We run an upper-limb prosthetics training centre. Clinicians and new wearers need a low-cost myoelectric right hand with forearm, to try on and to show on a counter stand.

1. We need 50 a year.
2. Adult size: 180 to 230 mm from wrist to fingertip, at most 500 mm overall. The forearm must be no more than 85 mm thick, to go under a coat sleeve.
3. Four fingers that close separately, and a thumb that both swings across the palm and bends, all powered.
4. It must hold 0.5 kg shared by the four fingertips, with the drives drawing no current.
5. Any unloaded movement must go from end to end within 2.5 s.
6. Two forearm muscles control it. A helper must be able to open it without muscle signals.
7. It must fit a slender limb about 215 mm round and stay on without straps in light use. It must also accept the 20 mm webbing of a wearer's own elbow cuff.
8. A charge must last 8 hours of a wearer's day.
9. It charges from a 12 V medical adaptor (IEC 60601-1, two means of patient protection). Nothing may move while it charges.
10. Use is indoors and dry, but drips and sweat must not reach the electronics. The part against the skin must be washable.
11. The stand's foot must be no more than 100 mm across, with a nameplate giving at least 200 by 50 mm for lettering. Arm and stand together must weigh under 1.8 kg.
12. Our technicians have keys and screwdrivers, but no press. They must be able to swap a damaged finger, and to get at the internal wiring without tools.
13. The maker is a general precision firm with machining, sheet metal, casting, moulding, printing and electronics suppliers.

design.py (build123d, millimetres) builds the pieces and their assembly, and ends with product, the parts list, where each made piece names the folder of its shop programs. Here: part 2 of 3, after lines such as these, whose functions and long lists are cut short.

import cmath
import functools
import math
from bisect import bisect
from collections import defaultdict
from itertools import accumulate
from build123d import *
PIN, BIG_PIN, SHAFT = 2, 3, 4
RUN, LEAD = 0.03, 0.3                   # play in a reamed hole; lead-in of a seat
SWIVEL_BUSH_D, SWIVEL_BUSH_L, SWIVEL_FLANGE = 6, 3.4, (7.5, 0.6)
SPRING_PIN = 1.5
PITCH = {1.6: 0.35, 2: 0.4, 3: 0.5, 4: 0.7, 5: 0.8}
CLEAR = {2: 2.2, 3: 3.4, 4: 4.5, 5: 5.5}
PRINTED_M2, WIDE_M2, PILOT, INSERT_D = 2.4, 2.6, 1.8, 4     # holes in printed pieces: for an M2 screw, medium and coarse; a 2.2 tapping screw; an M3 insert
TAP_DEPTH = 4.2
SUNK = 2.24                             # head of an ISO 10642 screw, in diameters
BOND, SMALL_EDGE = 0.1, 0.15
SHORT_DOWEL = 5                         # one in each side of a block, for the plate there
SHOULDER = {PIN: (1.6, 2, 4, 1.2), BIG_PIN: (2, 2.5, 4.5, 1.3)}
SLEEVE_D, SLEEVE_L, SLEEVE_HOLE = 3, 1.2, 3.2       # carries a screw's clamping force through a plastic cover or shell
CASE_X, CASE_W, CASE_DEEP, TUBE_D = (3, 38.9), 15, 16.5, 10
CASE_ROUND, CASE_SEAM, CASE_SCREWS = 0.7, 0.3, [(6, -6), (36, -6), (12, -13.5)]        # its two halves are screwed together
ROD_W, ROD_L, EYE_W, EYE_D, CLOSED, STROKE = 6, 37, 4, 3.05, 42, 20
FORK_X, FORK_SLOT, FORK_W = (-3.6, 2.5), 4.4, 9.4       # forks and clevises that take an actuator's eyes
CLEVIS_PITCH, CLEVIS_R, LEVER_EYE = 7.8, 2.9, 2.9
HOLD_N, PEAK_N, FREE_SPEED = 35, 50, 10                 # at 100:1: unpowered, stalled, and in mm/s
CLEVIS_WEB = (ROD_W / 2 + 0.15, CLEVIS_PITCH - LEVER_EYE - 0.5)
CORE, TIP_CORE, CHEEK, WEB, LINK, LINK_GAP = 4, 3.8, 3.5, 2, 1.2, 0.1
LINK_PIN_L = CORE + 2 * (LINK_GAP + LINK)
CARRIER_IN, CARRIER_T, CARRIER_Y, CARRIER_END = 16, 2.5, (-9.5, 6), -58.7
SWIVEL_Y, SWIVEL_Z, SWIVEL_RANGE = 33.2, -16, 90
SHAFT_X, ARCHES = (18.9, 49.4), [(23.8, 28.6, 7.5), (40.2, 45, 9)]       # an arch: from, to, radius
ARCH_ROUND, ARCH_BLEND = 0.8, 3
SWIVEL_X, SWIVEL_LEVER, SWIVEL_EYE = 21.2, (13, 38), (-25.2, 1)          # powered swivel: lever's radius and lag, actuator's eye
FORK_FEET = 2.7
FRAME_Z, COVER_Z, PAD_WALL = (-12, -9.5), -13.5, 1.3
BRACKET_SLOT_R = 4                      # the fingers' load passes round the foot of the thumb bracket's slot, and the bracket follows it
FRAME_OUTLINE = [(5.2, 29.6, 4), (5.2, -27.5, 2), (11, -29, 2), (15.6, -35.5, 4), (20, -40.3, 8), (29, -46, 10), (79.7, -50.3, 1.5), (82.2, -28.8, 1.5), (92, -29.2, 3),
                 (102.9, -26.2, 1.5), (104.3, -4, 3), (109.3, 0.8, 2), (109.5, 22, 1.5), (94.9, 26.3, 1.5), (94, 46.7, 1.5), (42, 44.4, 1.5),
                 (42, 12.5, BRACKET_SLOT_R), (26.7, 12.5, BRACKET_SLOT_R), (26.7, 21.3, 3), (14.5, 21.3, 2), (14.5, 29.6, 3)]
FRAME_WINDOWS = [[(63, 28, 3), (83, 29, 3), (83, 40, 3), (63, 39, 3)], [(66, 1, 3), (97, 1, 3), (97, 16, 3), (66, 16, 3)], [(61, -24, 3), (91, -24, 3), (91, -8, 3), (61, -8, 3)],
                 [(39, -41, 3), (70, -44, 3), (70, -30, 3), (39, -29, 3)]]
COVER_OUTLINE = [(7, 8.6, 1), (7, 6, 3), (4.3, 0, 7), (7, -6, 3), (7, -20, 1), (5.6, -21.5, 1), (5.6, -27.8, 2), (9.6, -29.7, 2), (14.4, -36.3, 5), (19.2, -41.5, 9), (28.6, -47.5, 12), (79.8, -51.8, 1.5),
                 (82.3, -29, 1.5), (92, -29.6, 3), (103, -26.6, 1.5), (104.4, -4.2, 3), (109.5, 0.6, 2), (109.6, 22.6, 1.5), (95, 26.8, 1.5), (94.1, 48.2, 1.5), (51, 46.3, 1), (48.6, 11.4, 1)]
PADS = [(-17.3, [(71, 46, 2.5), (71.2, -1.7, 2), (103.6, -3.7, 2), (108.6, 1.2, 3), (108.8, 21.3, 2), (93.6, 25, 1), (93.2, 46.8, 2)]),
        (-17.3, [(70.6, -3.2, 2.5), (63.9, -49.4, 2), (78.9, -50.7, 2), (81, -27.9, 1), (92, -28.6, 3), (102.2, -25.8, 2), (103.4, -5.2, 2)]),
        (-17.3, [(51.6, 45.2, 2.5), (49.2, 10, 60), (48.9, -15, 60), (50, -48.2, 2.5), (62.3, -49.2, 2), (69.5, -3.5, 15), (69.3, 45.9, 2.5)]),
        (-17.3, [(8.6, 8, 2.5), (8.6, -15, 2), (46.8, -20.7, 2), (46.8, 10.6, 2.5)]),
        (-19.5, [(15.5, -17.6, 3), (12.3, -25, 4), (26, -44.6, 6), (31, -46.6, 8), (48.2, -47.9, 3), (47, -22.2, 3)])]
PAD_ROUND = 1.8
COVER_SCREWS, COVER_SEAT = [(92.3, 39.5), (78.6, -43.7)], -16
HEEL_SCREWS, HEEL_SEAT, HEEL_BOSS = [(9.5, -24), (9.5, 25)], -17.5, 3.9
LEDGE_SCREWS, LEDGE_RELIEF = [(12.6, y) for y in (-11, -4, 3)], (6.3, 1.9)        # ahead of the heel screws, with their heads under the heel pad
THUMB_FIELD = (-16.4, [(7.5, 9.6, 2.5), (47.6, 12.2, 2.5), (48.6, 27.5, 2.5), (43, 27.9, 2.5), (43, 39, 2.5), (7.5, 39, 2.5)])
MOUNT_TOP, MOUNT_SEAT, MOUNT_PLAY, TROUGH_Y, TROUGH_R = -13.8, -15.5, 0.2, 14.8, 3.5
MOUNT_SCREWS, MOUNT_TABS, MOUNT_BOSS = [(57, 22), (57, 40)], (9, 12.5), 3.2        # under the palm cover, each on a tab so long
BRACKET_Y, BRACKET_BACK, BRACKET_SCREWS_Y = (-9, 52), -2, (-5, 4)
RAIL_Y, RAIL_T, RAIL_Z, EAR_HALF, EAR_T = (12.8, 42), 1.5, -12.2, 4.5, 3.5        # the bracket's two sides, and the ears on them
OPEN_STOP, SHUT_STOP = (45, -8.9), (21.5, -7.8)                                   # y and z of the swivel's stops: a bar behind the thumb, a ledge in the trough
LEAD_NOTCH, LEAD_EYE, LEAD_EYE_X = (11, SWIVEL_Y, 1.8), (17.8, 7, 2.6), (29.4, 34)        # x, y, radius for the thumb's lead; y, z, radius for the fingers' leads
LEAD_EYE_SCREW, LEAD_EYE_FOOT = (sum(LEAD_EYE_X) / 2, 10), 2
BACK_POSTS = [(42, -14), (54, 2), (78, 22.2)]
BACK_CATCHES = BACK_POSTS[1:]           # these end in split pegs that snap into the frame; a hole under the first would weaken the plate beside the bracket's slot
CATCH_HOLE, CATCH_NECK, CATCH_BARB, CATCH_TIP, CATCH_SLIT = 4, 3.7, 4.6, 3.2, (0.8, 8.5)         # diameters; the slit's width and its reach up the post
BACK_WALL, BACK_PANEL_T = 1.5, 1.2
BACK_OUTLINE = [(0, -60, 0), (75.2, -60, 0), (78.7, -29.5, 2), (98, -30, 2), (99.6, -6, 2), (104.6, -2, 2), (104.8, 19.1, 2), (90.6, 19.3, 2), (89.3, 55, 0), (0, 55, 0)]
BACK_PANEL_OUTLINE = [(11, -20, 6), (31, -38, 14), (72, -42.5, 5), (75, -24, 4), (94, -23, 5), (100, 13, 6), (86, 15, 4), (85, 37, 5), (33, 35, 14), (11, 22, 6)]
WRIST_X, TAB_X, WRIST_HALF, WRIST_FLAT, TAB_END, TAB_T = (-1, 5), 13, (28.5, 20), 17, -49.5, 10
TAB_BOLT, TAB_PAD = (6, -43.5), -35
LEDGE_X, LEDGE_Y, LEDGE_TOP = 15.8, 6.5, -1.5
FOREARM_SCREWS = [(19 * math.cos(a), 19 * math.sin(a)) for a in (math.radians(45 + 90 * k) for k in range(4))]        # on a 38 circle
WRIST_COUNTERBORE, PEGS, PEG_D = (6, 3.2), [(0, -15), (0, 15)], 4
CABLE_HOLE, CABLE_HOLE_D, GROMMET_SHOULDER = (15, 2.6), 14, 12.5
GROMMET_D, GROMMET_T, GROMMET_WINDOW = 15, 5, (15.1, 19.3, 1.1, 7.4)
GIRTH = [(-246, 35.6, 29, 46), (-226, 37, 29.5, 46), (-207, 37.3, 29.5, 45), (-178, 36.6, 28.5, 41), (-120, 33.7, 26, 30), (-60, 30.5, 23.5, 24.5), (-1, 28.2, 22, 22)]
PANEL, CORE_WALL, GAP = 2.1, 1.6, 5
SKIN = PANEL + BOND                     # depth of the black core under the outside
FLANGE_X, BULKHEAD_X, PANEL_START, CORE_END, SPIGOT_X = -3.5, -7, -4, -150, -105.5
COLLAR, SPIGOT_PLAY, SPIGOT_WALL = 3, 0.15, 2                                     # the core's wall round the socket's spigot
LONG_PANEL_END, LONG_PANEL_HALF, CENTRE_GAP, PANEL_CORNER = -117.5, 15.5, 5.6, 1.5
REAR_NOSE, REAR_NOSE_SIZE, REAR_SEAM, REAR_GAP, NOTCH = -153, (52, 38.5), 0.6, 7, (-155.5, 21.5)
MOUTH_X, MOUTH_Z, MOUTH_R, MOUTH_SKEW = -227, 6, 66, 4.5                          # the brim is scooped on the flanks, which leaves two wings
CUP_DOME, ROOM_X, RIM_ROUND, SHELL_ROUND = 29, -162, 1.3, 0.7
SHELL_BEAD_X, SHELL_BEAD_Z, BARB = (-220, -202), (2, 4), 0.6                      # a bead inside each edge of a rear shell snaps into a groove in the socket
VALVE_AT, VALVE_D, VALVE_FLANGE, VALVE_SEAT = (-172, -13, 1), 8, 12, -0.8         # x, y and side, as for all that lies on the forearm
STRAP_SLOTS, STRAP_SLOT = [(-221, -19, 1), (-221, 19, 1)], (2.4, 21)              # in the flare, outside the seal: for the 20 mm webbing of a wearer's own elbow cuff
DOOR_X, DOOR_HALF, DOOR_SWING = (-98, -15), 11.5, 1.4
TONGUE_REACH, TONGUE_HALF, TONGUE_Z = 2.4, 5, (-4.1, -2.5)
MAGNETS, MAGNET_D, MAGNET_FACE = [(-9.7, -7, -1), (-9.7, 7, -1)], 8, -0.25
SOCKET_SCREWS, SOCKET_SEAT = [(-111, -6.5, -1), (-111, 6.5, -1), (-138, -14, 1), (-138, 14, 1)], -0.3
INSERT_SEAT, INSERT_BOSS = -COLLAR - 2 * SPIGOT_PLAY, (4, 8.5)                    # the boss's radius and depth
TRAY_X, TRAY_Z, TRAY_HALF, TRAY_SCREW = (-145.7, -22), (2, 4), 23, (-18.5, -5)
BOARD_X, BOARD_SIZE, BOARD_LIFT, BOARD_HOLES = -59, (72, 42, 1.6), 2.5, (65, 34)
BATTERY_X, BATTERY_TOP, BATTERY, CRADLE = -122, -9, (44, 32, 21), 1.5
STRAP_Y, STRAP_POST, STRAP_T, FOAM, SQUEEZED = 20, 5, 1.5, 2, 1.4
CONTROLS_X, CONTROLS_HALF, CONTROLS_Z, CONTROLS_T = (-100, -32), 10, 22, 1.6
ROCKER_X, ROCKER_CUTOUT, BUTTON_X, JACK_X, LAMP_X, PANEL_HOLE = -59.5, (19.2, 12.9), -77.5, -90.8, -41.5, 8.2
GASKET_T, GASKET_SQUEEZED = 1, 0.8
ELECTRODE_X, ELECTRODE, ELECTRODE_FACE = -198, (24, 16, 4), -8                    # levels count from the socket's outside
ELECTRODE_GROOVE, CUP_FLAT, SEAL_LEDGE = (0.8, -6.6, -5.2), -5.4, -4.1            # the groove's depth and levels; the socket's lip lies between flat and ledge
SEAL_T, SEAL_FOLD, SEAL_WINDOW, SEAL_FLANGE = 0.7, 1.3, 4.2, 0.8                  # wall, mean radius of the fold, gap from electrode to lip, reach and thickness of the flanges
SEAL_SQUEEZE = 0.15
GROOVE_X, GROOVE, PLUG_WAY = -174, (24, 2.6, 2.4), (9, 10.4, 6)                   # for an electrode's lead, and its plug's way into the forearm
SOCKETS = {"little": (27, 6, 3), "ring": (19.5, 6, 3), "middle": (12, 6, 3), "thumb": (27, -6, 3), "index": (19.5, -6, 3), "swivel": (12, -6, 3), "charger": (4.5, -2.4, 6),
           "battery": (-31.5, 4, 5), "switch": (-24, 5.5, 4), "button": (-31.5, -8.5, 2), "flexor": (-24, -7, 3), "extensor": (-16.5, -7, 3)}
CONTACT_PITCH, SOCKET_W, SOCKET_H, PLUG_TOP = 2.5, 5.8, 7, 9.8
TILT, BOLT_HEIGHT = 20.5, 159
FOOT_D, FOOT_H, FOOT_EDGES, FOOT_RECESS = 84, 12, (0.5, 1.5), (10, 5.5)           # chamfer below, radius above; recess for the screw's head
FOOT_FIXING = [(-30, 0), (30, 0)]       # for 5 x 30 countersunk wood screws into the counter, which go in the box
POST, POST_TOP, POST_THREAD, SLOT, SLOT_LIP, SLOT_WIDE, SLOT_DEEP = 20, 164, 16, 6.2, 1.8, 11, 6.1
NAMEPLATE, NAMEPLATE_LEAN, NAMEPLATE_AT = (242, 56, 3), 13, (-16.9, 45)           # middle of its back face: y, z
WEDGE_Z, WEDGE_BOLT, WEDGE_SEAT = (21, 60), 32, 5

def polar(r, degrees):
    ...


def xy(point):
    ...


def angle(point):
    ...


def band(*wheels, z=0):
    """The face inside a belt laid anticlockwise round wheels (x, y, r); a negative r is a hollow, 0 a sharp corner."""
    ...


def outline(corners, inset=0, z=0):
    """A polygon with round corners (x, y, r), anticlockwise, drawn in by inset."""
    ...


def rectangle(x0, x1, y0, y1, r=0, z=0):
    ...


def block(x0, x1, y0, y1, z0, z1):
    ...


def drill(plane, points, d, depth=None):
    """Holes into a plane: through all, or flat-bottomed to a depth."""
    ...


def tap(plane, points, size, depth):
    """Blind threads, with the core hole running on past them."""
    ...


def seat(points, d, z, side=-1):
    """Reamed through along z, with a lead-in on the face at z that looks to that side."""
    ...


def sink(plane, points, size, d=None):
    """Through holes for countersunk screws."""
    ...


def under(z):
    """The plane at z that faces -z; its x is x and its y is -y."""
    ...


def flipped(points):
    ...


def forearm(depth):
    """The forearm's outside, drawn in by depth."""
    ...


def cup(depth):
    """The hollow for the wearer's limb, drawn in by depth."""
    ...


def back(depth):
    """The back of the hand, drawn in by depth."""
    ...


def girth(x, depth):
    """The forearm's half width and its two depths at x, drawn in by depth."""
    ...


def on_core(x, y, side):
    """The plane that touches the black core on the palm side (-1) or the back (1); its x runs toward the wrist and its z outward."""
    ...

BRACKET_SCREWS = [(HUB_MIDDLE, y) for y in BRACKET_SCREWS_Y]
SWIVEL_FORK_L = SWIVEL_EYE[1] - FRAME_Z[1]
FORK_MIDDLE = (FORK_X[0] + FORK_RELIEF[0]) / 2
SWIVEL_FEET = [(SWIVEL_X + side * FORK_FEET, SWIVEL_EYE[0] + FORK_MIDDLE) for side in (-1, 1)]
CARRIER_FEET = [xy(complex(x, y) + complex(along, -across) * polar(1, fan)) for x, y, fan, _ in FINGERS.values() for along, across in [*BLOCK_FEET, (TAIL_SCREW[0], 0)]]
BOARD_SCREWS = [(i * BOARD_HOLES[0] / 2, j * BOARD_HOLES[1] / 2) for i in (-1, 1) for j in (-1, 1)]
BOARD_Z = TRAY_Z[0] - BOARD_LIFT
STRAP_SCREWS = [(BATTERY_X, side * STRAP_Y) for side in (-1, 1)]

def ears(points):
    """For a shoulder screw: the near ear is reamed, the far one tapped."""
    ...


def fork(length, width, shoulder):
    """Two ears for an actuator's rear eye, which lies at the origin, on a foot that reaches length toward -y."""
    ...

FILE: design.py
def make_rod_clevis():
    """The rod's flat nose butts on the web, so the clevis stays in line with it."""
    with BuildPart() as part:
        extrude(band((0, 0, CLEVIS_R), (CLEVIS_PITCH, 0, CLEVIS_R)), FORK_W / 2, both=True)
        add([block(x0, x1, -5, 5, -FORK_SLOT / 2, FORK_SLOT / 2) for x0, x1 in ((-8, CLEVIS_WEB[0]), (CLEVIS_WEB[1], 16))], mode=Mode.SUBTRACT)
        ears([(0, 0), (CLEVIS_PITCH, 0)])
    return part.part


def make_swivel_lever():
    with BuildPart() as part:
        extrude(band((0, 0, 4), (9, -1.6, 3.4), (SWIVEL_LEVER[0], 0, LEVER_EYE), (8.4, 0.7, -1.6)), CORE / 2, both=True)
        seat([(0, 0)], SHAFT + RUN, CORE / 2, 1)
        seat([(SWIVEL_LEVER[0], 0)], BIG_PIN + RUN, -CORE / 2)
        drill(Plane.XZ, [(0, 0)], SPRING_PIN)
    return part.part


def make_swivel_fork():
    with BuildPart() as part:
        add(fork(SWIVEL_FORK_L, FORK_W, 0))
        tap(Plane.XZ.offset(SWIVEL_FORK_L), [(FORK_MIDDLE, side * FORK_FEET) for side in (-1, 1)], 2, TAP_DEPTH)
    return part.part


def bracket_ears(grow=0.0):
    """The outlines of the two ears, which stand inside the mount's arches."""
    rear, front = ARCHES[0][1], ARCHES[1][0]
    return [rectangle(x0 - grow, x1 + grow, SWIVEL_Y - EAR_HALF - grow, SWIVEL_Y + EAR_HALF + grow, z=RAIL_Z) for x0, x1 in ((rear - EAR_T, rear), (front, front + EAR_T))]


def make_thumb_bracket():
    """Carries the swivel's two bushes and both its stops, so that a push on the thumb passes through metal into the palm frame. A driver reaches the hub through its window."""
    rear, front = ARCHES[0][1], ARCHES[1][0]
    x0, x1, (y0, y1) = rear - RAIL_T, front + RAIL_T, RAIL_Y
    with BuildPart() as part:
        extrude(rectangle(x0, x1, *BRACKET_Y, 1.5, BRACKET_BACK), FRAME_Z[1] - BRACKET_BACK)
        extrude(outline([(x0, y0, BRACKET_SLOT_R), (x1, y0, BRACKET_SLOT_R), (x1, y1, 0), (x0, y1, 0)], z=RAIL_Z), FRAME_Z[1] - RAIL_Z)
        extrude(rectangle(x0, x1, y1, BRACKET_Y[1], z=OPEN_STOP[1]), -5, mode=Mode.SUBTRACT)
        extrude(rectangle(rear, front, TROUGH_Y, BRACKET_Y[1], TROUGH_R, OPEN_STOP[1]), -5, mode=Mode.SUBTRACT)
        extrude(rectangle(rear, front, TROUGH_Y, OPEN_STOP[0], TROUGH_R, SHUT_STOP[1]), -5, mode=Mode.SUBTRACT)
        extrude(rectangle(rear, front, SHUT_STOP[0], OPEN_STOP[0], TROUGH_R), -20, mode=Mode.SUBTRACT)
        for ear in bracket_ears():
            extrude(ear, SWIVEL_Z - EAR_HALF - RAIL_Z)
        drill(Plane.YZ, [(SWIVEL_Y, SWIVEL_Z)], SWIVEL_BUSH_D)
        drill(Plane.XY, BRACKET_SCREWS, 3)
        tap(Plane.XY.offset(BRACKET_BACK), [LEAD_EYE_SCREW], 2, TAP_DEPTH + 0.5)
    return part.part


def make_lead_eye():
    """Keeps the fingers' leads off the swivel's drive; they are laid in through its slit."""
    (y, z, r), foot, heel = LEAD_EYE, BRACKET_BACK + LEAD_EYE_FOOT, LEAD_EYE_SCREW[1] - 3
    with BuildPart() as part:
        with BuildSketch(Plane.YZ.offset(LEAD_EYE_X[0])):
            add(band((y, z, r + 1.5), (y - 2, foot, 0), (y + 2, foot, 0)))
            add(rectangle(heel, y + 2, BRACKET_BACK, foot))
            with Locations((y, z)):
                Circle(r, mode=Mode.SUBTRACT)
                Rectangle(1, 10, align=(Align.CENTER, Align.MIN), mode=Mode.SUBTRACT)
        extrude(amount=LEAD_EYE_X[1] - LEAD_EYE_X[0])
        drill(Plane.XY, [LEAD_EYE_SCREW], PRINTED_M2)
    return part.part


def arch(start, end, r):
    """With round edges; toward the palm it blends into the thumb field."""
    floor, centre = FRAME_Z[0], complex(SWIVEL_Y, SWIVEL_Z)
    level = THUMB_FIELD[0] - ARCH_BLEND
    blend = SWIVEL_Y - math.sqrt((r + ARCH_BLEND + 0.05) ** 2 - (level - SWIVEL_Z) ** 2)
    with BuildPart() as part:
        extrude(Plane.YZ.offset(start) * band((*xy(centre), r), (SWIVEL_Y + r, floor, 0), (blend - 1, floor, 0), (blend - 1, THUMB_FIELD[0] + 0.1, 0), (blend, level, -ARCH_BLEND)), end - start)
        fillet(part.edges().filter_by(Plane.YZ).filter_by(GeomType.CIRCLE), ARCH_ROUND)
    return part.part


def make_thumb_mount():
    """The palm's thumb field: two arches over the bracket's ears, slotted to go over the shaft, and an opening in which the thumb's hub turns."""
    (rear, rear_end, _), (front, front_end, _) = ARCHES
    floor, x, y = FRAME_Z[0], *HEEL_SCREWS[1]
    field, arches, slot = pad(*THUMB_FIELD), [arch(*sizes) for sizes in ARCHES], SHAFT / 2 + 0.4
    with BuildPart() as part:
        extrude(outline([(5.4, 9, 1), (48.2, 11.8, 1), (50.6, 46.2, 1), (44.6, 46, 1), (front, 41.5, 1), (front, 39.5, 0), (5.4, 39.5, 0)], z=MOUNT_TOP), floor - MOUNT_TOP)
        add(arches)
        for (sx, sy), reach in zip(MOUNT_SCREWS, MOUNT_TABS):
            extrude(band((sx, sy, MOUNT_BOSS), (sx - reach, sy, MOUNT_BOSS), z=floor), MOUNT_SEAT - floor)
        add(field)
        add(block(rear_end, front, TROUGH_Y, 50, -30, 0), mode=Mode.SUBTRACT)
        add(block(rear_end - RAIL_T - MOUNT_PLAY, front + RAIL_T + MOUNT_PLAY, RAIL_Y[0] - MOUNT_PLAY, 50, RAIL_Z - MOUNT_PLAY, 0), mode=Mode.SUBTRACT)
        for ear in bracket_ears(MOUNT_PLAY):
            extrude(ear, RAIL_Z - SWIVEL_Z + EAR_HALF + MOUNT_PLAY, both=True, mode=Mode.SUBTRACT)
        extrude(Plane.YZ.offset(rear) * band((SWIVEL_Y, SWIVEL_Z, slot), (SWIVEL_Y, 0, slot)), front_end + 8 - rear, mode=Mode.SUBTRACT)
        extrude(outline([(0, 28.8, 0), (6, 28.8, 2), (8.5, 37.5, 3), (SWIVEL_X - 2.5, 36, 0), (SWIVEL_X - 2.5, 24.5, 0), (rear, 24.5, 0), (rear, 50, 0), (0, 50, 0)]), -30, mode=Mode.SUBTRACT)
        with Locations((x, y, HEEL_SEAT)):
            Cylinder(HEEL_BOSS, floor - HEEL_SEAT, align=(Align.CENTER, Align.CENTER, Align.MIN))
        extrude(band(LEAD_NOTCH, (LEAD_NOTCH[0] + 2, LEAD_NOTCH[1] + 7, LEAD_NOTCH[2])), -30, mode=Mode.SUBTRACT)
        add(Solid.make_cone(LEAD_NOTCH[2] + 1, LEAD_NOTCH[2] - 0.2, 1.8, Plane((*LEAD_NOTCH[:2], THUMB_FIELD[0]))), mode=Mode.SUBTRACT)
        sink(under(MOUNT_SEAT), flipped(MOUNT_SCREWS), 2, WIDE_M2)
        drill(Plane.XY, [(x, y)], CLEAR[4])
    return part.part


# ================================================================ palm and wrist
def make_palm_frame():
    with BuildPart() as part:
        extrude(outline(FRAME_OUTLINE, z=FRAME_Z[0]), FRAME_Z[1] - FRAME_Z[0])
        for window in FRAME_WINDOWS:
            extrude(outline(window), -20, mode=Mode.SUBTRACT)
        sink(under(FRAME_Z[0]), flipped(CARRIER_FEET + SWIVEL_FEET), 2)
        drill(Plane.XY, LEDGE_SCREWS + BRACKET_SCREWS, CLEAR[3])
        drill(Plane.XY, MOUNT_SCREWS + COVER_SCREWS, 2)
        drill(Plane.XY, BACK_CATCHES, CATCH_HOLE)
        drill(Plane.XY, HEEL_SCREWS, CLEAR[4])
    return part.part


def pad(top, corners):
    with BuildPart() as part:
        extrude(outline(corners, z=top), COVER_Z + 0.5 - top)
        fillet(part.faces().sort_by(Axis.Z)[0].edges(), PAD_ROUND if top > -19 else PAD_ROUND + 1)
    return part.part


def make_palm_cover():
    floor = FRAME_Z[0]
    pads = [pad(*p) for p in PADS]
    with BuildPart() as part:
        extrude(outline(COVER_OUTLINE, z=COVER_Z), floor - COVER_Z)
        for hem in ([(51.2, 45, 0), (93.3, 46.9, 0), (93.3, 50, 0), (51.2, 50, 0)], [(79, -50.5, 0), (29, -46.3, 10), (19.9, -40.5, 8), (15.3, -35.7, 0), (10, -40, 0), (25, -55, 0), (79, -55, 0)]):
            extrude((outline(hem) & outline(COVER_OUTLINE)).faces()[0].moved(Pos(0, 0, floor)), 2.2)
        add(pads)
        for top, corners in PADS:
            extrude(outline(corners, PAD_WALL + 0.5, z=floor), top + PAD_WALL - floor, mode=Mode.SUBTRACT)
        for (x, y), reach in zip(MOUNT_SCREWS, MOUNT_TABS):
            extrude(band((x, y, MOUNT_BOSS + 0.4), (x - reach, y, MOUNT_BOSS + 0.4), z=floor), MOUNT_SEAT - floor - 0.3, mode=Mode.SUBTRACT)
        drill(Plane.XY.offset(floor), LEDGE_SCREWS, *LEDGE_RELIEF)
        for points, r, seat, d in ((COVER_SCREWS, 2.2, COVER_SEAT, PRINTED_M2), (HEEL_SCREWS[:1], HEEL_BOSS, HEEL_SEAT, CLEAR[4])):
            drill(under(seat - 5), flipped(points), 2 * r, 5)
            with Locations(*[(x, y, seat) for x, y in points]):
                Cylinder(r + 0.1, floor - seat, align=(Align.CENTER, Align.CENTER, Align.MIN))
            drill(Plane.XY, points, d)
    return part.part


def make_back_cover():
    rim = CARRIER_Y[1]
    with BuildPart() as part:
        add(back(0))
        add(back(BACK_WALL), mode=Mode.SUBTRACT)
        extrude(outline(BACK_OUTLINE, z=FRAME_Z[1] + 0.2), 40, mode=Mode.INTERSECT)
        add([block(27.4, 120, -70, 70, -20, rim), block(0, 120, 0, 70, -20, rim), block(0, TAB_X + 0.3, -70, 0, -20, LEDGE_TOP + 0.5)], mode=Mode.SUBTRACT)
        for x, y in BACK_POSTS:
            add(Solid.make_cylinder(2.5, 40, Plane((x, y, FRAME_Z[1]))) & back(BACK_WALL / 2))
        (slit, reach), out, floor = CATCH_SLIT, (CATCH_BARB - CATCH_HOLE) / 2, FRAME_Z[0]
        for x, y in BACK_CATCHES:
            add([Solid.make_cylinder(CATCH_NECK / 2, FRAME_Z[1] - floor, Plane((x, y, floor))),
                 Solid.make_cone(CATCH_HOLE / 2, CATCH_BARB / 2, out, Plane((x, y, floor), z_dir=(0, 0, -1))),
                 Solid.make_cone(CATCH_BARB / 2, CATCH_TIP / 2, 1.4, Plane((x, y, floor - out), z_dir=(0, 0, -1)))])
            add(block(x - slit / 2, x + slit / 2, y - 3, y + 3, floor - 2, FRAME_Z[1] + reach), mode=Mode.SUBTRACT)
    return part.part


def make_back_panel():
    with BuildPart() as part:
        extrude(outline(BACK_PANEL_OUTLINE, z=8), 20)
        add(back(-BOND - BACK_PANEL_T), mode=Mode.INTERSECT)
        add(back(-BOND), mode=Mode.SUBTRACT)
    return part.part


def make_wrist_plate():
    (wide, deep), flat, ledge = WRIST_HALF, WRIST_FLAT, FRAME_Z[1]
    shape = outline([(TAB_END, -deep, 0.5), (flat, -deep, 2), (wide, ledge, 2), (wide, -ledge, 2), (flat, deep, 2), (-flat, deep, 2), (-wide, -ledge, 2), (-wide, TAB_T - deep, 3.2), (TAB_END, TAB_T - deep, 0.5)])
    bosses = [(rectangle(-60, TAB_PAD, -30, 0), TAB_X), (rectangle(-wide + 0.6, LEDGE_Y, ledge, LEDGE_TOP, 1), LEDGE_X), (rectangle(21.5, 40, ledge, LEDGE_TOP, 1), TAB_X)]
    face = Plane.YZ.offset(WRIST_X[1])
    with BuildPart() as part:
        extrude(Plane.YZ.offset(WRIST_X[0]) * shape, WRIST_X[1] - WRIST_X[0])
        for boss, end in bosses:
            extrude(face * (boss & shape).faces()[0], end - WRIST_X[1], dir=(1, 0, 0))
        drill(face, FOREARM_SCREWS, CLEAR[3])
        drill(face, FOREARM_SCREWS, *WRIST_COUNTERBORE)
        drill(face, PEGS, PEG_D + 0.4)
        drill(face, [CABLE_HOLE], CABLE_HOLE_D)
        drill(Plane.XY, LEDGE_SCREWS, 3)
        drill(Plane.XY, HEEL_SCREWS, 4)
        drill(Plane.XY, [TAB_BOLT], CLEAR[4])
    return part.part


def make_wrist_grommet():
    """Slit to go round the leads; squeezed into the wrist plate, it closes on them."""
    y0, y1, z0, z1 = GROMMET_WINDOW
    with BuildPart() as part:
        with Locations(CABLE_HOLE):
            Cylinder(GROMMET_D / 2, GROMMET_T, align=(Align.CENTER, Align.CENTER, Align.MIN))
        extrude(rectangle(y0, y1, z0, z1, 1), GROMMET_T, mode=Mode.SUBTRACT)
        extrude(rectangle(0, y0 + 1, (z0 + z1) / 2 - 0.2, (z0 + z1) / 2 + 0.2), GROMMET_T, mode=Mode.SUBTRACT)
    return part.part


# ================================================================ forearm
def long_outline(grow=0.0):
    """A long panel; grown, the gap round it, which rounds the corners of the side panels."""
    half, r = LONG_PANEL_HALF + grow, PANEL_CORNER
    side = [(PANEL_START - r, half + r, -r), (PANEL_START, half + r + 1, 0), (PANEL_START + grow, half + r + 1, 0)] if grow else [(PANEL_START - r, half - r, r)]
    return band((LONG_PANEL_END + LONG_PANEL_HALF, 0, half), *((x, -y, r) for x, y, r in side), *side[::-1])


def rear_outline(grow=0.0):
    """All that lies behind the nose of the rear shells."""
    long, wide = REAR_NOSE_SIZE
    x, half = REAR_NOSE - long, wide + grow / 3
    nose = Edge.make_ellipse(long + grow, half, Plane((x, 0, 0)), -90, 90)
    return Face(Wire([nose, *Wire.make_polygon([(x, half), (-260, half), (-260, -half), (x, -half)], close=False).edges()]))


def rear_edge(grow, depth, *corners):
    """Seen from the little finger's side: the line where that outline meets the surface at a depth, closed over corners. It blunts the panels' edges on the flanks."""
    (long, wide), x, points = REAR_NOSE_SIZE, REAR_NOSE, []
    for turn in range(-55, 56, 10):
        for _ in range(5):
            (a, palm, rear), round_by = girth(x, depth), polar(1, turn)
            x = REAR_NOSE - long + (long + grow) * math.sqrt(1 - (a * round_by.real / (wide + grow / 3)) ** 2)
        points.append((x, (rear if turn > 0 else palm) * round_by.imag))
    top, bottom = ([(x + dx, z + side * dz) for dx, dz in [(0, 0), *corners]] for (x, z), side in ((points[-1], 1), (points[0], -1)))
    return Plane.XZ * Face(Wire([Edge.make_spline([Vector(p) for p in points]), *Wire.make_polygon(top + bottom[::-1], close=False).edges()]))


def past_mouth():
    across = Vector(*xy(polar(1, 90 + MOUTH_SKEW)))
    return Solid.make_cylinder(MOUTH_R, 120, Plane(Vector(MOUTH_X - MOUTH_R, 0, MOUTH_Z) - 60 * across, x_dir=(0, 0, 1), z_dir=across))


def forearm_to_mouth():
    """The forearm's outside, rounded off at the brim."""
    with BuildPart() as part:
        add(forearm(0))
        add(past_mouth(), mode=Mode.SUBTRACT)
        fillet(part.faces().filter_by(GeomType.CYLINDER).edges(), SHELL_ROUND)
    return part.part


def strap_slots():
    for at in STRAP_SLOTS:
        extrude(on_core(*at).offset(4) * rectangle(-STRAP_SLOT[0] / 2, STRAP_SLOT[0] / 2, -STRAP_SLOT[1] / 2, STRAP_SLOT[1] / 2, 1), -12, mode=Mode.SUBTRACT)


def tray_rails(start, end):
    """Leaves two grooves for the tray standing in the room in hand."""
    for side in (-1, 1):
        for low in (TRAY_Z[0] - 1.8, TRAY_Z[1] + 0.2):
            add(block(start, end, *sorted((side * (TRAY_HALF - 2), side * 40)), low, low + 1.6), mode=Mode.SUBTRACT)
        add(block(start, end, *sorted((side * (TRAY_HALF + 0.2), side * 40)), TRAY_Z[0] - 0.2, TRAY_Z[1] + 0.2), mode=Mode.SUBTRACT)


def bosses(spots, r, depth):
    """Leaves a boss standing in the room in hand under each spot."""
    add([Solid.make_cylinder(r, depth, on_core(*at).offset(-depth)) for at in spots], mode=Mode.SUBTRACT)


def skin():
    """Cuts the part in hand down to the thickness of a panel."""
    add(forearm(0), mode=Mode.INTERSECT)
    add(forearm(PANEL), mode=Mode.SUBTRACT)


def make_front_panel():
    """The service door: a tongue hooks under the rear edge of the opening, four pegs find its corners, and two magnets hold the wrist end."""
    low, high = TONGUE_Z
    tongue = outline([(-TONGUE_REACH, low, 0.5), (2.5, low, 0), (3 - low, 0.5, 0), (0.3, 0.5, 0), (0.3, high, 0), (-TONGUE_REACH, high, 0.5)])
    with BuildPart() as part:
        extrude(long_outline(), -40)
        skin()
        for x in (DOOR_X[0] + 1.8, DOOR_X[1] - 1.8):
            for y in (1.8 - DOOR_HALF, DOOR_HALF - 1.8):
                with Locations(on_core(x, y, -1).origin + Vector(0, 0, -1.2)):
                    Cylinder(1.5, 2.9, align=(Align.CENTER, Align.CENTER, Align.MIN))
        extrude(on_core(DOOR_X[0], 0, -1) * (Plane.XZ * tongue), TONGUE_HALF, both=True)
        for at in MAGNETS:
            drill(on_core(*at).offset(MAGNET_FACE + 1), [(0, 0)], MAGNET_D + 0.1, 2)
    return part.part


def controls(inset, z=0):
    """The deck for switch, button, lamp and charging socket. It is sunk toward the elbow and level with the panel at the wrist end, where water runs off."""
    return rectangle(CONTROLS_X[0] + inset, CONTROLS_X[1] - inset, inset - CONTROLS_HALF, CONTROLS_HALF - inset, 6 - inset, z)


def deck_holes():
    long, wide = ROCKER_CUTOUT
    extrude(rectangle(ROCKER_X - long / 2, ROCKER_X + long / 2, -wide / 2, wide / 2, z=CONTROLS_Z + 2), -7, mode=Mode.SUBTRACT)
    drill(Plane.XY.offset(CONTROLS_Z + 2), [(x, 0) for x in (BUTTON_X, JACK_X, LAMP_X)], PANEL_HOLE, 7)


def make_deck_gasket():
    """Squeezed under the bezels of all four."""
    with BuildPart() as part:
        extrude(controls(0.5, CONTROLS_Z), GASKET_T)
        deck_holes()
    return part.part


def make_control_panel():
    with BuildPart() as part:
        extrude(long_outline(), 40)
        skin()
        extrude(controls(-0.3), 40, mode=Mode.SUBTRACT)
    return part.part


def side_panel(side):
    with BuildPart() as part:
        add(block(-200, PANEL_START, *sorted((side * CENTRE_GAP / 2, side * 50)), -40, 50))
        extrude(long_outline(GAP), 60, both=True, mode=Mode.SUBTRACT)
        extrude(rear_outline(REAR_GAP), 60, both=True, mode=Mode.SUBTRACT)
        extrude(rear_edge(REAR_GAP, 0.9, (3, 10), (-70, 10)), 60, both=True, mode=Mode.SUBTRACT)
        drill(Plane.XY, [NOTCH], 4)
        skin()
        for at in SOCKET_SCREWS[2:]:
            drill(on_core(*at).offset(4), [(0, 0)], SUNK * 3 + 0.5, 6)
    return part.part


def make_side_panel_upper():
    return side_panel(1)


def make_side_panel_lower():
    return side_panel(-1)

def shell_beads(side, play=0.0):
    """On both flanks, on that side of the seam; with play, the grooves for them, whose catching faces have none."""
    (x0, x1), (z0, z1) = SHELL_BEAD_X, SHELL_BEAD_Z
    return block(x0 - play, x1 + play, -50, 50, *sorted((side * (z0 - play), side * z1))) - forearm(SKIN + BARB + play)


def rear_shell(side):
    """It snaps onto the socket, and is prised off at the seam to reach an electrode."""
    with BuildPart() as part:
        extrude(rear_outline().moved(Pos(0, 0, side * REAR_SEAM / 2)), 50, dir=(0, 0, side))
        extrude(rear_edge(0, 1.2, (15, 0)), 50, both=True, mode=Mode.SUBTRACT)
        add(forearm_to_mouth(), mode=Mode.INTERSECT)
        add(forearm(PANEL), mode=Mode.SUBTRACT)
        add(shell_beads(side) & forearm(PANEL - 0.4))
        if side > 0:
            strap_slots()
            drill(on_core(*VALVE_AT).offset(4), [(0, 0)], VALVE_FLANGE + 0.6, 7)
    return part.part


def make_rear_shell_front():
    return rear_shell(-1)


def make_rear_shell_back():
    return rear_shell(1)


def make_forearm_core():
    inside = SKIN + CORE_WALL
    with BuildPart() as room:
        add(forearm(inside) & block(SPIGOT_X + 0.5, BULKHEAD_X, -50, 50, -50, 50))
        add(forearm(SKIN + COLLAR) & block(CORE_END - 1, SPIGOT_X + 0.5, -50, 50, -50, 50))
        tray_rails(SPIGOT_X + 1.5, TRAY_X[1] + 2)
        with Locations((*TRAY_SCREW, TRAY_Z[1])):
            Cylinder(3, 30, align=(Align.CENTER, Align.CENTER, Align.MIN), mode=Mode.SUBTRACT)
        bosses(MAGNETS, MAGNET_D / 2 + 1.2, 4.3)
        extrude(controls(-CONTROLS_T, CONTROLS_Z - CONTROLS_T), 10, mode=Mode.SUBTRACT)
    with BuildPart() as part:
        add(forearm(SKIN) & block(CORE_END, FLANGE_X, -50, 50, -50, 50))
        with BuildSketch(Plane.YZ.offset(FLANGE_X)):
            Ellipse(*GIRTH[-1][1:3])
        extrude(amount=WRIST_X[0] - FLANGE_X)
        add([Solid.make_cone(PEG_D / 2, PEG_D / 2 - 0.4, 3, Plane((WRIST_X[0], y, z), z_dir=(1, 0, 0))) for y, z in PEGS])
        extrude(controls(0, 10), CONTROLS_Z - 10)
        add(room.part, mode=Mode.SUBTRACT)
        extrude(controls(CONTROLS_T, 10), CONTROLS_Z - CONTROLS_T - 10, mode=Mode.SUBTRACT)
        extrude(controls(0, CONTROLS_Z), 10, mode=Mode.SUBTRACT)
        extrude(rectangle(*DOOR_X, -DOOR_HALF, DOOR_HALF, 1.6, z=-10), -20, mode=Mode.SUBTRACT)
        deck_holes()
        drill(Plane.YZ.offset(WRIST_X[0]), FOREARM_SCREWS, INSERT_D, 5.2)
        drill(Plane.YZ.offset(WRIST_X[0]), [CABLE_HOLE], GROMMET_SHOULDER, WRIST_X[0] - BULKHEAD_X + 0.5)
        drill(under(TRAY_Z[1]), flipped([TRAY_SCREW]), PILOT, 6)
        for at in MAGNETS:
            drill(on_core(*at).offset(MAGNET_FACE), [(0, 0)], MAGNET_D + 0.1, 3)
            drill(on_core(*at).offset(MAGNET_FACE + 1), [(0, 0)], MAGNET_D + 0.8, 1)
        for at in SOCKET_SCREWS:
            drill(on_core(*at).offset(SOCKET_SEAT + 1), [(0, 0)], SUNK * 3, 1)
            add(Solid.make_cone(SUNK * 3 / 2, 3 / 2, (SUNK - 1) * 3 / 2, on_core(*at).offset(SOCKET_SEAT).reverse()), mode=Mode.SUBTRACT)
            drill(on_core(*at), [(0, 0)], CLEAR[3], COLLAR + 1)
    return part.part


def electrode_outline(grow):
    long, wide, _ = ELECTRODE
    return rectangle(-long / 2 - grow, long / 2 + grow, -wide / 2 - grow, wide / 2 + grow, 2 + grow)


def make_electrode_seal():
    """A sprung boot of 40 Shore A. Its rim buttons onto the socket's lip like a grommet, its bead into the electrode's groove, and the fold between them is the spring:
    the limb pushes the electrode back by 2 mm, against 3 to 4 N."""
    depth, low, high = ELECTRODE_GROOVE
    rim, lip, edge = 2 * SEAL_FOLD + 0.2, SEAL_WINDOW + SEAL_SQUEEZE, SEAL_WINDOW + SEAL_FLANGE
    middle, foot = rim - SEAL_FOLD + SEAL_T / 2, CUP_FLAT - SEAL_FLANGE
    with BuildPart() as part:
        with BuildSketch(Plane.XZ.shift_origin((ELECTRODE[0] / 2, 0, 0))):
            with Locations((middle, high)):
                Circle(SEAL_FOLD + SEAL_T / 2)
                Circle(SEAL_FOLD - SEAL_T / 2, mode=Mode.SUBTRACT)
            add(rectangle(-1, edge, low - 1, high), mode=Mode.SUBTRACT)
            add(rectangle(-depth - SEAL_SQUEEZE, middle - SEAL_FOLD + SEAL_T / 2, low, high))
            add(outline([(rim, foot, 0.3), (edge, foot, 0.5), (edge, CUP_FLAT, 0), (lip, CUP_FLAT, 0), (lip, SEAL_LEDGE, 0), (edge, SEAL_LEDGE, 0), (edge, SEAL_LEDGE + SEAL_FLANGE, 0.3),
                         (rim + SEAL_T + 0.2, SEAL_LEDGE + SEAL_FLANGE, 0.3), (rim + SEAL_T, high, 0), (rim, high, 0)]))
        sweep(path=electrode_outline(0).outer_wire())
    return part.part


def make_socket():
    """The rear of the forearm: a long spigot into the core, and a closed cup that holds on the limb by suction.
    The electrodes clip in from outside, and their leads run outside the cup, under the shells."""
    spigot, (long, wide, deep), (way_long, way_wide, way_deep) = SKIN + COLLAR + SPIGOT_PLAY, GROOVE, PLUG_WAY
    heel = -ELECTRODE[0] / 2 - SEAL_WINDOW - SEAL_FLANGE - 1.5
    with BuildPart() as hollow:
        add(cup(0))
        for side in (-1, 1):
            extrude(on_core(ELECTRODE_X, 0, side) * (Plane.XZ * outline([(heel - 14, 0, 0), (heel, CUP_FLAT, 12), (50, CUP_FLAT, 0), (50, 0, 0)])), 30, both=True, mode=Mode.SUBTRACT)
    with BuildPart() as room:
        add(forearm(spigot + SPIGOT_WALL) & block(CORE_END - 3, SPIGOT_X + 1, -50, 50, -50, 50))
        add(forearm(SKIN + CORE_WALL) & block(ROOM_X, CORE_END - 3, -50, 50, -50, 50))
        add([on_core(GROOVE_X, 0, side) * block(way_long, 2 * way_long, -way_wide / 2, way_wide / 2, -way_deep, 2) for side in (-1, 1)])
        add(cup(-CORE_WALL), mode=Mode.SUBTRACT)
        tray_rails(TRAY_X[0], BATTERY_X - 10)
        bosses(SOCKET_SCREWS, *INSERT_BOSS)
    with BuildPart() as part:
        add(forearm(SKIN) & block(GIRTH[0][0] + 1, CORE_END, -50, 50, -50, 50))
        add([past_mouth(), hollow.part], mode=Mode.SUBTRACT)
        brim = part.faces().filter_by(GeomType.CYLINDER).sort_by(Axis.X)[0]
        fillet(brim.inner_wires()[0].edges(), RIM_ROUND)
        add(forearm(spigot) & block(CORE_END - 1, SPIGOT_X, -50, 50, -50, 50))
        add([room.part, hollow.part & block(ROOM_X, 0, -50, 50, -50, 50)], mode=Mode.SUBTRACT)
        for side in (-1, 1):
            wall = on_core(ELECTRODE_X, 0, side)
            for level, way in ((SEAL_LEDGE, 6), (CUP_FLAT, -6)):
                extrude(wall.offset(level) * electrode_outline(SEAL_WINDOW + SEAL_FLANGE + 0.3), way, mode=Mode.SUBTRACT)
            extrude(wall.offset(CUP_FLAT - 1) * electrode_outline(SEAL_WINDOW), 6, mode=Mode.SUBTRACT)
            add(shell_beads(side, 0.3), mode=Mode.SUBTRACT)
            add(on_core(GROOVE_X, 0, side) * block(-long / 2, long / 2, -wide / 2, wide / 2, -deep, 2), mode=Mode.SUBTRACT)
        strap_slots()
        drill(on_core(*VALVE_AT).offset(VALVE_SEAT + 2), [(0, 0)], VALVE_FLANGE + 0.4, 2)
        drill(on_core(*VALVE_AT), [(0, 0)], VALVE_D + 2 * BOND, 10)
        for at in SOCKET_SCREWS:
            drill(on_core(*at), [(0, 0)], INSERT_D, INSERT_BOSS[1] + 1)
    return part.part


def make_tray():
    """Its closed floor lies between the deck and the board."""
    (rear, front), (top, bottom), (long, wide, high) = TRAY_X, TRAY_Z, BATTERY
    x, y = TRAY_SCREW
    well = lambda grow: rectangle(BATTERY_X - long / 2 - grow, BATTERY_X + long / 2 + grow, -wide / 2 - grow, wide / 2 + grow, 0.8 + grow, top - 3)
    with BuildPart() as part:
        extrude(outline([(rear, -TRAY_HALF, 3), (front, -TRAY_HALF, 2), (front, y - 4, 1), (x + 4, y - 4, 3), (x + 4, y + 4, 3), (front, y + 4, 1), (front, TRAY_HALF, 2), (rear, TRAY_HALF, 3)], z=top), bottom - top)
        extrude(well(0.2 + CRADLE), BATTERY_TOP + high + CRADLE - top + 3)
        extrude(well(0.2), BATTERY_TOP + high - top + 3, mode=Mode.SUBTRACT)
        with Locations(*[(BOARD_X + bx, by, BOARD_Z) for bx, by in BOARD_SCREWS]):
            Cylinder(2.6, BOARD_LIFT + 3, align=(Align.CENTER, Align.CENTER, Align.MIN))
        with Locations(*[(*at, top) for at in STRAP_SCREWS]):
            Cylinder(2.5, STRAP_POST, align=(Align.CENTER, Align.CENTER, Align.MAX))
        drill(Plane.XY, [(BOARD_X + bx, by) for bx, by in BOARD_SCREWS] + STRAP_SCREWS, PILOT)
        drill(Plane.XY, [TRAY_SCREW], PRINTED_M2)
    return part.part


def make_battery_strap():
    foot, roof, half = TRAY_Z[0] - STRAP_POST, BATTERY_TOP - SQUEEZED, BATTERY[1] / 2 + 0.3
    with BuildPart() as part:
        side = [(half + STRAP_T, roof - STRAP_T, 2), (half + STRAP_T, foot - STRAP_T, 0), (STRAP_Y + 2.5, foot - STRAP_T, 0), (STRAP_Y + 2.5, foot, 0), (half, foot, 0), (half, roof, 0.5)]
        extrude(Plane.YZ.offset(BATTERY_X) * outline(side + [(-y, z, r) for y, z, r in side[::-1]]), 4, both=True)
        drill(Plane.XY, STRAP_SCREWS, PRINTED_M2)
    return part.part


def make_foam_pad():
    with BuildPart() as part:
        extrude(rectangle(-4, 4, -7, 7, 1), FOAM)
    return part.part


def make_controller_board():
    with BuildPart() as part:
        extrude(rectangle(-BOARD_SIZE[0] / 2, BOARD_SIZE[0] / 2, -BOARD_SIZE[1] / 2, BOARD_SIZE[1] / 2, 2), BOARD_SIZE[2])
        drill(Plane.XY, BOARD_SCREWS, PRINTED_M2)
    return part.part


# ================================================================ stand
def post_section():
    """20 x 20 T-slot profile, slot 6."""
    h, s, w = POST / 2, SLOT / 2, SLOT_WIDE / 2
    lip, floor = h - SLOT_LIP, h - SLOT_DEEP
    half = [(floor, 2.7), (floor + w - 2.7, w), (lip, w), (lip, s), (h - 0.3, s), (h, s + 0.3), (h, h - 1), (h - 0.3, h - 0.3)]
    side = [complex(x, -y) for x, y in half[-2::-1]] + [complex(x, y) for x, y in half]
    return [xy(p * 1j ** k) for k in range(4) for p in side]


def make_post():
    with BuildPart() as part:
        extrude(Face(Wire.make_polygon(post_section())), POST_TOP - FOOT_H)
        drill(Plane.XY, [(0, 0)], 5 - PITCH[5])
        drill(under(0), [(0, 0)], 5, POST_THREAD)
    return part.part


def make_foot():
    with BuildPart() as part:
        Cylinder(FOOT_D / 2, FOOT_H, align=(Align.CENTER, Align.CENTER, Align.MIN))
        fillet(part.edges().sort_by(Axis.Z)[-1], FOOT_EDGES[1])
        chamfer(part.edges().filter_by(GeomType.CIRCLE).sort_by(Axis.Z)[0], FOOT_EDGES[0])
        drill(Plane.XY, [(0, 0)], CLEAR[5])
        drill(under(0), [(0, 0)], *FOOT_RECESS)
        sink(Plane.XY.offset(FOOT_H), FOOT_FIXING, 5)
    return part.part


def make_nameplate():
    with BuildPart() as part:
        extrude(rectangle(-NAMEPLATE[0] / 2, NAMEPLATE[0] / 2, -NAMEPLATE[1] / 2, NAMEPLATE[1] / 2, 0.5), NAMEPLATE[2])
    return part.part


def make_nameplate_holder():
    face = lambda z: NAMEPLATE_AT[0] + (z - NAMEPLATE_AT[1]) * math.tan(math.radians(NAMEPLATE_LEAN))
    low, high = WEDGE_Z
    with BuildPart() as part:
        extrude(Plane.YZ * outline([(face(low), low, 0), (-POST / 2, low, 0), (-POST / 2, high, 0), (face(high), high, 0)]), POST / 2 - 1, both=True)
        add(block(-SLOT / 2 + 0.15, SLOT / 2 - 0.15, -POST / 2, -POST / 2 + 1.5, WEDGE_BOLT + 8, high))
        drill(Plane.XZ, [(0, WEDGE_BOLT)], CLEAR[4])
        drill(Plane.XZ.offset(POST / 2 + WEDGE_SEAT + 20), [(0, WEDGE_BOLT)], 8.2, 20)
    return part.part


# ================================================================ bought pieces
def make_actuator_case():
    with BuildPart() as part:
        with BuildSketch(Plane.YZ.offset(CASE_X[0])):
            Circle(TUBE_D / 2)
        extrude(amount=CASE_X[1] - CASE_X[0])
        fillet(part.edges().filter_by(GeomType.CIRCLE), CASE_ROUND)
        extrude(Plane.YZ.offset(CASE_X[0]) * rectangle(-CASE_DEEP, -3.2, -CASE_W / 2, CASE_W / 2, 1.5), CASE_X[1] - CASE_X[0])
        add([block(*CASE_X, y - CASE_SEAM, y + CASE_SEAM, -CASE_SEAM / 2, CASE_SEAM / 2) for y in (TUBE_D / 2, -CASE_DEEP)], mode=Mode.SUBTRACT)
        drill(Plane.XY.offset(CASE_W / 2), CASE_SCREWS, 2.4, 1)
        with Locations(*[(x, y, CASE_W / 2 - 1) for x, y in CASE_SCREWS]):
            add(screw(1.2, 1, 2, 0.8, "pan"))
        extrude(rectangle(-ROD_W / 2, CASE_X[0] + 1, -ROD_W / 2, ROD_W / 2, 1), EYE_W / 2, both=True)
        extrude(Plane.YZ.offset(CLOSED - ROD_L - 0.5) * rectangle(-ROD_W / 2 - 0.05, ROD_W / 2 + 0.05, -ROD_W / 2 - 0.05, ROD_W / 2 + 0.05, 1.05), ROD_L, mode=Mode.SUBTRACT)
        drill(Plane.XY, [(0, 0)], EYE_D)
    return part.part


def make_actuator_rod():
    """Its eye lies at the origin."""
    with BuildPart() as part:
        extrude(Plane.YZ.offset(-ROD_L) * rectangle(-ROD_W / 2, ROD_W / 2, -ROD_W / 2, ROD_W / 2, 1), ROD_L - 3.6)
        extrude(Plane.XZ * outline([(-4, -EYE_W / 2, 0), (ROD_W / 2, -EYE_W / 2, 0.3), (ROD_W / 2, EYE_W / 2, 0.3), (-4, EYE_W / 2, 0)]), ROD_W / 2, both=True)
        drill(Plane.XY, [(0, 0)], EYE_D)
    return part.part


def screw(d, length, head_d, head_h, style):
    """Its origin lies under the head, or on top of a countersunk one; the shank points to -z."""
    top = 0 if style == "sunk" else head_h
    with BuildPart() as part:
        Cylinder(d / 2, length, align=(Align.CENTER, Align.CENTER, Align.MAX))
        if style == "sunk":
            Cone(d / 2, head_d / 2, head_h, align=(Align.CENTER, Align.CENTER, Align.MAX))
        else:
            Cylinder(head_d / 2, head_h, align=(Align.CENTER, Align.CENTER, Align.MIN))
            fillet(part.edges().filter_by(GeomType.CIRCLE).sort_by(Axis.Z)[-1], head_h * (0.1 if style == "cap" else 0.6))
        with BuildSketch(Plane.XY.offset(top)):
            if style == "pan":
                Rectangle(d, d / 4)
                Rectangle(d / 4, d)
            else:
                RegularPolygon(0.38 * d, 6)
        extrude(amount=-head_h / 2, mode=Mode.SUBTRACT)
    return part.part


def shoulder_screw(d, length):
    """Its origin lies on the shoulder's seat; the thread points to +z."""
    size, thread_length, head_d, head_h = SHOULDER[d]
    with BuildPart() as part:
        add(stack((head_d, -length - head_h, -length), (d, -length, 0), (size, 0, thread_length)))
        fillet(part.faces().sort_by(Axis.Z)[0].edges(), head_h / 2)
        with BuildSketch(Plane.XY.offset(-length - head_h)):
            RegularPolygon(0.75, 6, major_radius=False)
        extrude(amount=0.7 * head_h, mode=Mode.SUBTRACT)
    return part.part


def ring(d, bore, length):
    with BuildPart() as part:
        Cylinder(d / 2, length, align=(Align.CENTER, Align.CENTER, Align.MIN))
        if bore:
            Hole(bore / 2)
    return part.part


def dowel(d, length):
    with BuildPart() as part:
        Cylinder(d / 2, length, align=(Align.CENTER, Align.CENTER, Align.MIN))
        chamfer(part.edges().filter_by(GeomType.CIRCLE), d / 10)
    return part.part


def make_insert():
    with BuildPart() as part:
        Cylinder(INSERT_D / 2, 4, align=(Align.CENTER, Align.CENTER, Align.MAX))
        Hole(1.5)
    return part.part


def make_slot_nut():
    """For slot 6; its shoulders bear on z = 0."""
    with BuildPart() as part:
        extrude(Plane.XZ * outline([(-3, -3.6, 0), (3, -3.6, 0), (5, -1.5, 0), (5, 0, 0), (2.9, 0, 0), (2.9, 1, 0), (-2.9, 1, 0), (-2.9, 0, 0), (-5, 0, 0), (-5, -1.5, 0)]), 5, both=True)
        Hole(2)
    return part.part


def stack(*steps):
    """Boxes (length, width, corner radius) and cylinders (diameter) along z: each step is its size, from, to."""
    with BuildPart() as part:
        for size, z0, z1 in steps:
            with BuildSketch(Plane.XY.offset(z0)):
                RectangleRounded(*size) if isinstance(size, tuple) else Circle(size / 2)
            extrude(amount=z1 - z0)
    return part.part


def make_main_switch():
    with BuildPart() as part:
        add([block(-9.5, 9.5, -6.35, 6.35, -11, 0), block(-10.5, 10.5, -7.5, 7.5, 0, 2), *(block(x - 0.4, x + 0.4, -2.4, 2.4, -17.1, -11) for x in (-3.5, 3.5))])
        extrude(Plane.XZ * outline([(-8.3, 2, 0), (8.3, 2, 0), (8.3, 5.1, 0), (-8.3, 3.1, 0)]), 5, both=True)
    return part.part


def make_charging_socket():
    """Two sunk contacts and a key: no barrel or USB plug goes in."""
    with BuildPart() as part:
        add(stack((6.5, -13, -8), (8, -8, 0), (10, 0, 2)))
        drill(Plane.XY.offset(2), [(0, 0)], 6, 6)
        add([stack((4, -4, 1)), block(1.5, 3.2, -0.5, 0.5, -4, 1)])
        drill(Plane.XY.offset(1), [(0, -0.9), (0, 0.9)], 0.9, 4)
    return part.part


def make_electrode():
    """Levels count from the socket's outside; its seal lies in the groove round it."""
    depth, low, high = ELECTRODE_GROOVE
    with BuildPart() as part:
        extrude(Pos(0, 0, ELECTRODE_FACE) * electrode_outline(0), ELECTRODE[2])
        fillet(part.faces().sort_by(Axis.Z)[0].edges(), 0.8)
        extrude(Pos(0, 0, low) * (electrode_outline(1) - electrode_outline(-depth)), high - low, dir=(0, 0, 1), mode=Mode.SUBTRACT)
    return part.part


def make_panel_nut():
    with BuildPart() as part:
        with BuildSketch():
            RegularPolygon(5, 6, major_radius=False)
        extrude(amount=2)
        Hole(4)
    return part.part


def make_socket_header(contacts):
    length = (contacts + 1) * CONTACT_PITCH
    with BuildPart() as part:
        extrude(rectangle(-SOCKET_W / 2, SOCKET_W / 2, -length / 2, length / 2), SOCKET_H)
        extrude(plug_outline(contacts), SOCKET_H, mode=Mode.SUBTRACT)
    return part.part


def plug_outline(contacts, grip=0.0):
    """Two cut corners key it."""
    x, y = SOCKET_W / 2 - 0.8 + grip, (contacts + 1) * CONTACT_PITCH / 2 - 0.8
    return outline([(-x, -y, 0), (x - 1, -y, 0), (x, 1 - y, 0), (x, y - 1, 0), (x - 1, y, 0), (-x, y, 0)], z=2)


def make_plug(contacts):
    with BuildPart() as part:
        extrude(plug_outline(contacts, 0.02), PLUG_TOP - 2)
    return part.part


# ================================================================ where every copy goes, and in which order
places, bodies = defaultdict(list), defaultdict(list, frame=[])
joins, joints, loops, drives, cables = [], [], [], [], []
NEAR, FAR, BACKWARD, FORWARD, PALMWARD, BACK_SIDE = (0, 0, -1), (0, 0, 1), (-1, 0, 0), (1, 0, 0), (0, -1, 0), (0, 1, 0)
WORLD = Location()
ARM = Pos(0, 0, BOLT_HEIGHT) * Rot(0, TILT, 0) * Plane((0, 0, 0), x_dir=(-1, 0, 0), z_dir=(0, 1, 0)).location * Pos(-TAB_BOLT[0], -TAB_BOLT[1])


def point(frame, *at):
    return [round(v, 3) for v in (frame * Pos(*at)).position]


def way(frame, direction):
    return [round(v, 5) for v in (frame * Pos(*direction)).position - frame.position]


def pivot(frame, at, degrees=0.0):
    return frame * Pos(*xy(at)) * Rot(0, 0, degrees)


def put(piece, body_name, place):
    places[piece].append(place)
    bodies[body_name].append(name := f"{piece}-{len(places[piece])}")
    return name


def step(copies, frame=None, direction=None, travel=30):
    copies = [copies] if isinstance(copies, str) else list(copies)
    return {"put": copies, "from": way(frame, direction), "travel": travel} if frame else {"put": copies}


def moves(frame, *legs):
    """Several straight moves, from a piece's place outward."""
    return {"path": [way(frame, leg) for leg in legs]}


def join(kind, copy, *others):
    joins.extend([copy, other, kind] for other in others)
    return copy


def screws(piece, body_name, frame, points, z, side):
    """Screws along z, with their heads on that side."""
    return step([put(piece, body_name, frame * Pos(x, y, z) * Rot(90 - 90 * side, 0, 0)) for x, y in points], frame, (0, 0, side), 25)


def pressed(piece, body_name, place, *into, direction=NEAR):
    return step(join("press", put(piece, body_name, place), *into), place, direction, 30)


def dowels(body_name, place, proud, into):
    """A short dowel in each side of a block, standing so far out."""
    return [pressed(f"Dowel 2x{SHORT_DOWEL}", body_name, place * Rot(turn, 0, 0) * Pos(0, 0, -CARRIER_IN / 2 - proud), into) for turn in (0, 180)]


def sleeved(piece, body_name, frame, points, z, side):
    """Screws whose heads, at z, bear on sleeves in a plastic wall."""
    sleeves = [put("Screw sleeve", body_name, frame * Pos(x, y, z - side * SLEEVE_L / 2)) for x, y in points]
    return [step(sleeves, frame, (0, 0, side), 25), screws(piece, body_name, frame, points, z, side)]


def bushed(piece, body_name, frame, *eyes):
    """A core with a bush pressed into each eye: its name, and the steps."""
    core = put(piece, body_name, frame)
    return core, [step(core), *(pressed("Bush", body_name, pivot(frame, eye), core) for eye in eyes)]


def hinge(name, on, moves, frame, span=None):
    """About the frame's z, with bending counted positive."""
    joints.append({"name": name, "type": "hinge", "on": on, "moves": moves, "at": point(frame, 0, 0, 0), "axis": way(frame, NEAR), **({"range": [round(v, 1) for v in span]} if span else {})})


def loop(first, second, frame):
    loops.append({"between": [first, second], "at": point(frame, 0, 0, 0), "axis": way(frame, NEAR)})


def shouldered(d, length, body_name, place, z):
    """A shoulder screw from the near side, seated on the far ear's inner face at z."""
    return step(put(f"Shoulder screw {d}x{length}", body_name, place * Pos(0, 0, z)), place, NEAR)


def link_pair(pieces, name, on, to, frame, root, end, pins):
    """Two links on two pins, which run in the bushes at root and end: the steps of the links, and those of the pins. A straight link serves turned over as the far one."""
    place = pivot(frame, root, angle(end - root))
    near, far = pieces
    pair = [put(near, name, place * Pos(0, 0, -LINK_PIN_L / 2)), put(far, name, place * Pos(0, 0, LINK_PIN_L / 2) * (Rot(180, 0, 0) if far == near else Pos(0, 0, -LINK)))]
    hinge(name, on, name, place)
    loop(name, to, pivot(frame, end))
    pin_steps = [step(join("stake" if kind == "Link pin" else "press", put(kind, name, pivot(frame, at)), *pair), place, NEAR) for kind, at in zip(pins, (root, end))]
    return [step(pair[0], place, NEAR), step(pair[1], place, FAR)], pin_steps


def actuator(name, on, to, frame, eye, crank, clevis=0):
    """An actuator that swings about its rear eye and pushes a crank pin: its two parts, its frame, and the steps that fit its clevis, whose screws have their heads on that side."""
    place, reach = pivot(frame, eye, angle(crank - eye)), abs(crank - eye) - CLEVIS_PITCH * abs(clevis)
    parts, steps = [put("Actuator case", f"{name} actuator", place), put("Actuator rod", f"{name} rod", place * Pos(reach, 0))], []
    hinge(f"{name} actuator swing", on, f"{name} actuator", place)
    joints.append({"name": f"{name} stroke", "type": "slide", "on": f"{name} actuator", "moves": f"{name} rod", "at": point(place, reach, 0, 0), "axis": way(place, FORWARD),
                   "range": [round(CLOSED - reach, 2), round(CLOSED + STROKE - reach, 2)]})
    loop(f"{name} rod", to, pivot(frame, crank))
    if clevis:
        fork_end = put("Rod clevis", f"{name} rod", nose := place * Pos(reach, 0) * Rot(90 + 90 * clevis, 0, 0))
        steps = [step(fork_end, place, FORWARD), *(shouldered(BIG_PIN, 7, f"{name} rod", nose * Pos(x, 0), FORK_SLOT / 2) for x in (0, CLEVIS_PITCH))]
    return parts, place, steps


def drive(joint, parts, eye, centre, crank, span):
    """A rod from eye turns a crank through span about centre. The torques hold at every angle, for they are taken on the shorter of the levers at the two ends."""
    rods = [centre + (crank - centre) * polar(1, -turn) - eye for turn in span]
    lever = min(abs(((centre - eye) / rod).imag * abs(rod)) for rod in rods)
    speed = (span[1] - span[0]) * FREE_SPEED / abs(abs(rods[1]) - abs(rods[0]))
    drives.append({"joint": joint, "by": parts, "rated": round(HOLD_N * lever / 1000, 2), "peak": round(PEAK_N * lever / 1000, 2), "speed": round(speed)})


def cable(d, finish, start, *points, carried=0):
    """start: the body, frame, point and direction at which it leaves; then points in the arm frame, of which so many are carried by that body and the last two give the way in."""
    body_name, frame, at, direction = start
    path = [Vector(point(frame, *at)), *(Vector(point(ARM, *p)) for p in points)]
    through = [[body_name, list(path[0]), way(frame, direction)]]
    for before, here, after in zip(path, path[1:], path[2:]):
        heading = (after - here).normalized() + (here - before).normalized() * (after is not path[-1])
        through.append([body_name if len(through) <= carried else "frame", list(here), [round(v, 4) for v in heading.normalized()]])
    cables.append({"d": d, "finish": finish, "through": through})


def lead(d, colours, start, *points, carried=0):
    """A lead whose wires lie side by side round one way, and part for their contacts at the plug."""
    cable(d, "", start, *points, carried=carried)
    way_points, across = cables.pop()["through"], Vector(0.3, 0.5, 0.8)
    wires = [[] for _ in colours]
    for body_name, at, heading in way_points:
        across = (across - Vector(heading) * across.dot(Vector(heading))).normalized()
        for k, wire in enumerate(wires):
            wire.append([body_name, Vector(at) + across.rotate(Axis((0, 0, 0), heading), 360 * k / len(wires)) * 0.51 * d / math.sin(math.pi / len(wires)), heading])
    row = Vector(way(ARM, BACK_SIDE))
    for k, (colour, wire) in enumerate(zip(colours, sorted(wires, key=lambda wire: wire[-2][1].dot(row)))):
        for place, share in ((-2, 0.6), (-1, 1)):
            wire[place][1] = Vector(way_points[place][1]) + row * (k - (len(wires) - 1) / 2) * CONTACT_PITCH * share
        cables.append({"d": d, "finish": f"{colour} rubber", "through": [[b, [round(v, 3) for v in at], heading] for b, at, heading in wire]})


def into(socket, shift=0.0):
    """The last points of a lead: down into its plug."""
    x, y, top = BOARD_X + SOCKETS[socket][0], shift - SOCKETS[socket][1], BOARD_Z - BOARD_SIZE[2] - PLUG_TOP
    return (x, y, top), (x, y, top + 5)
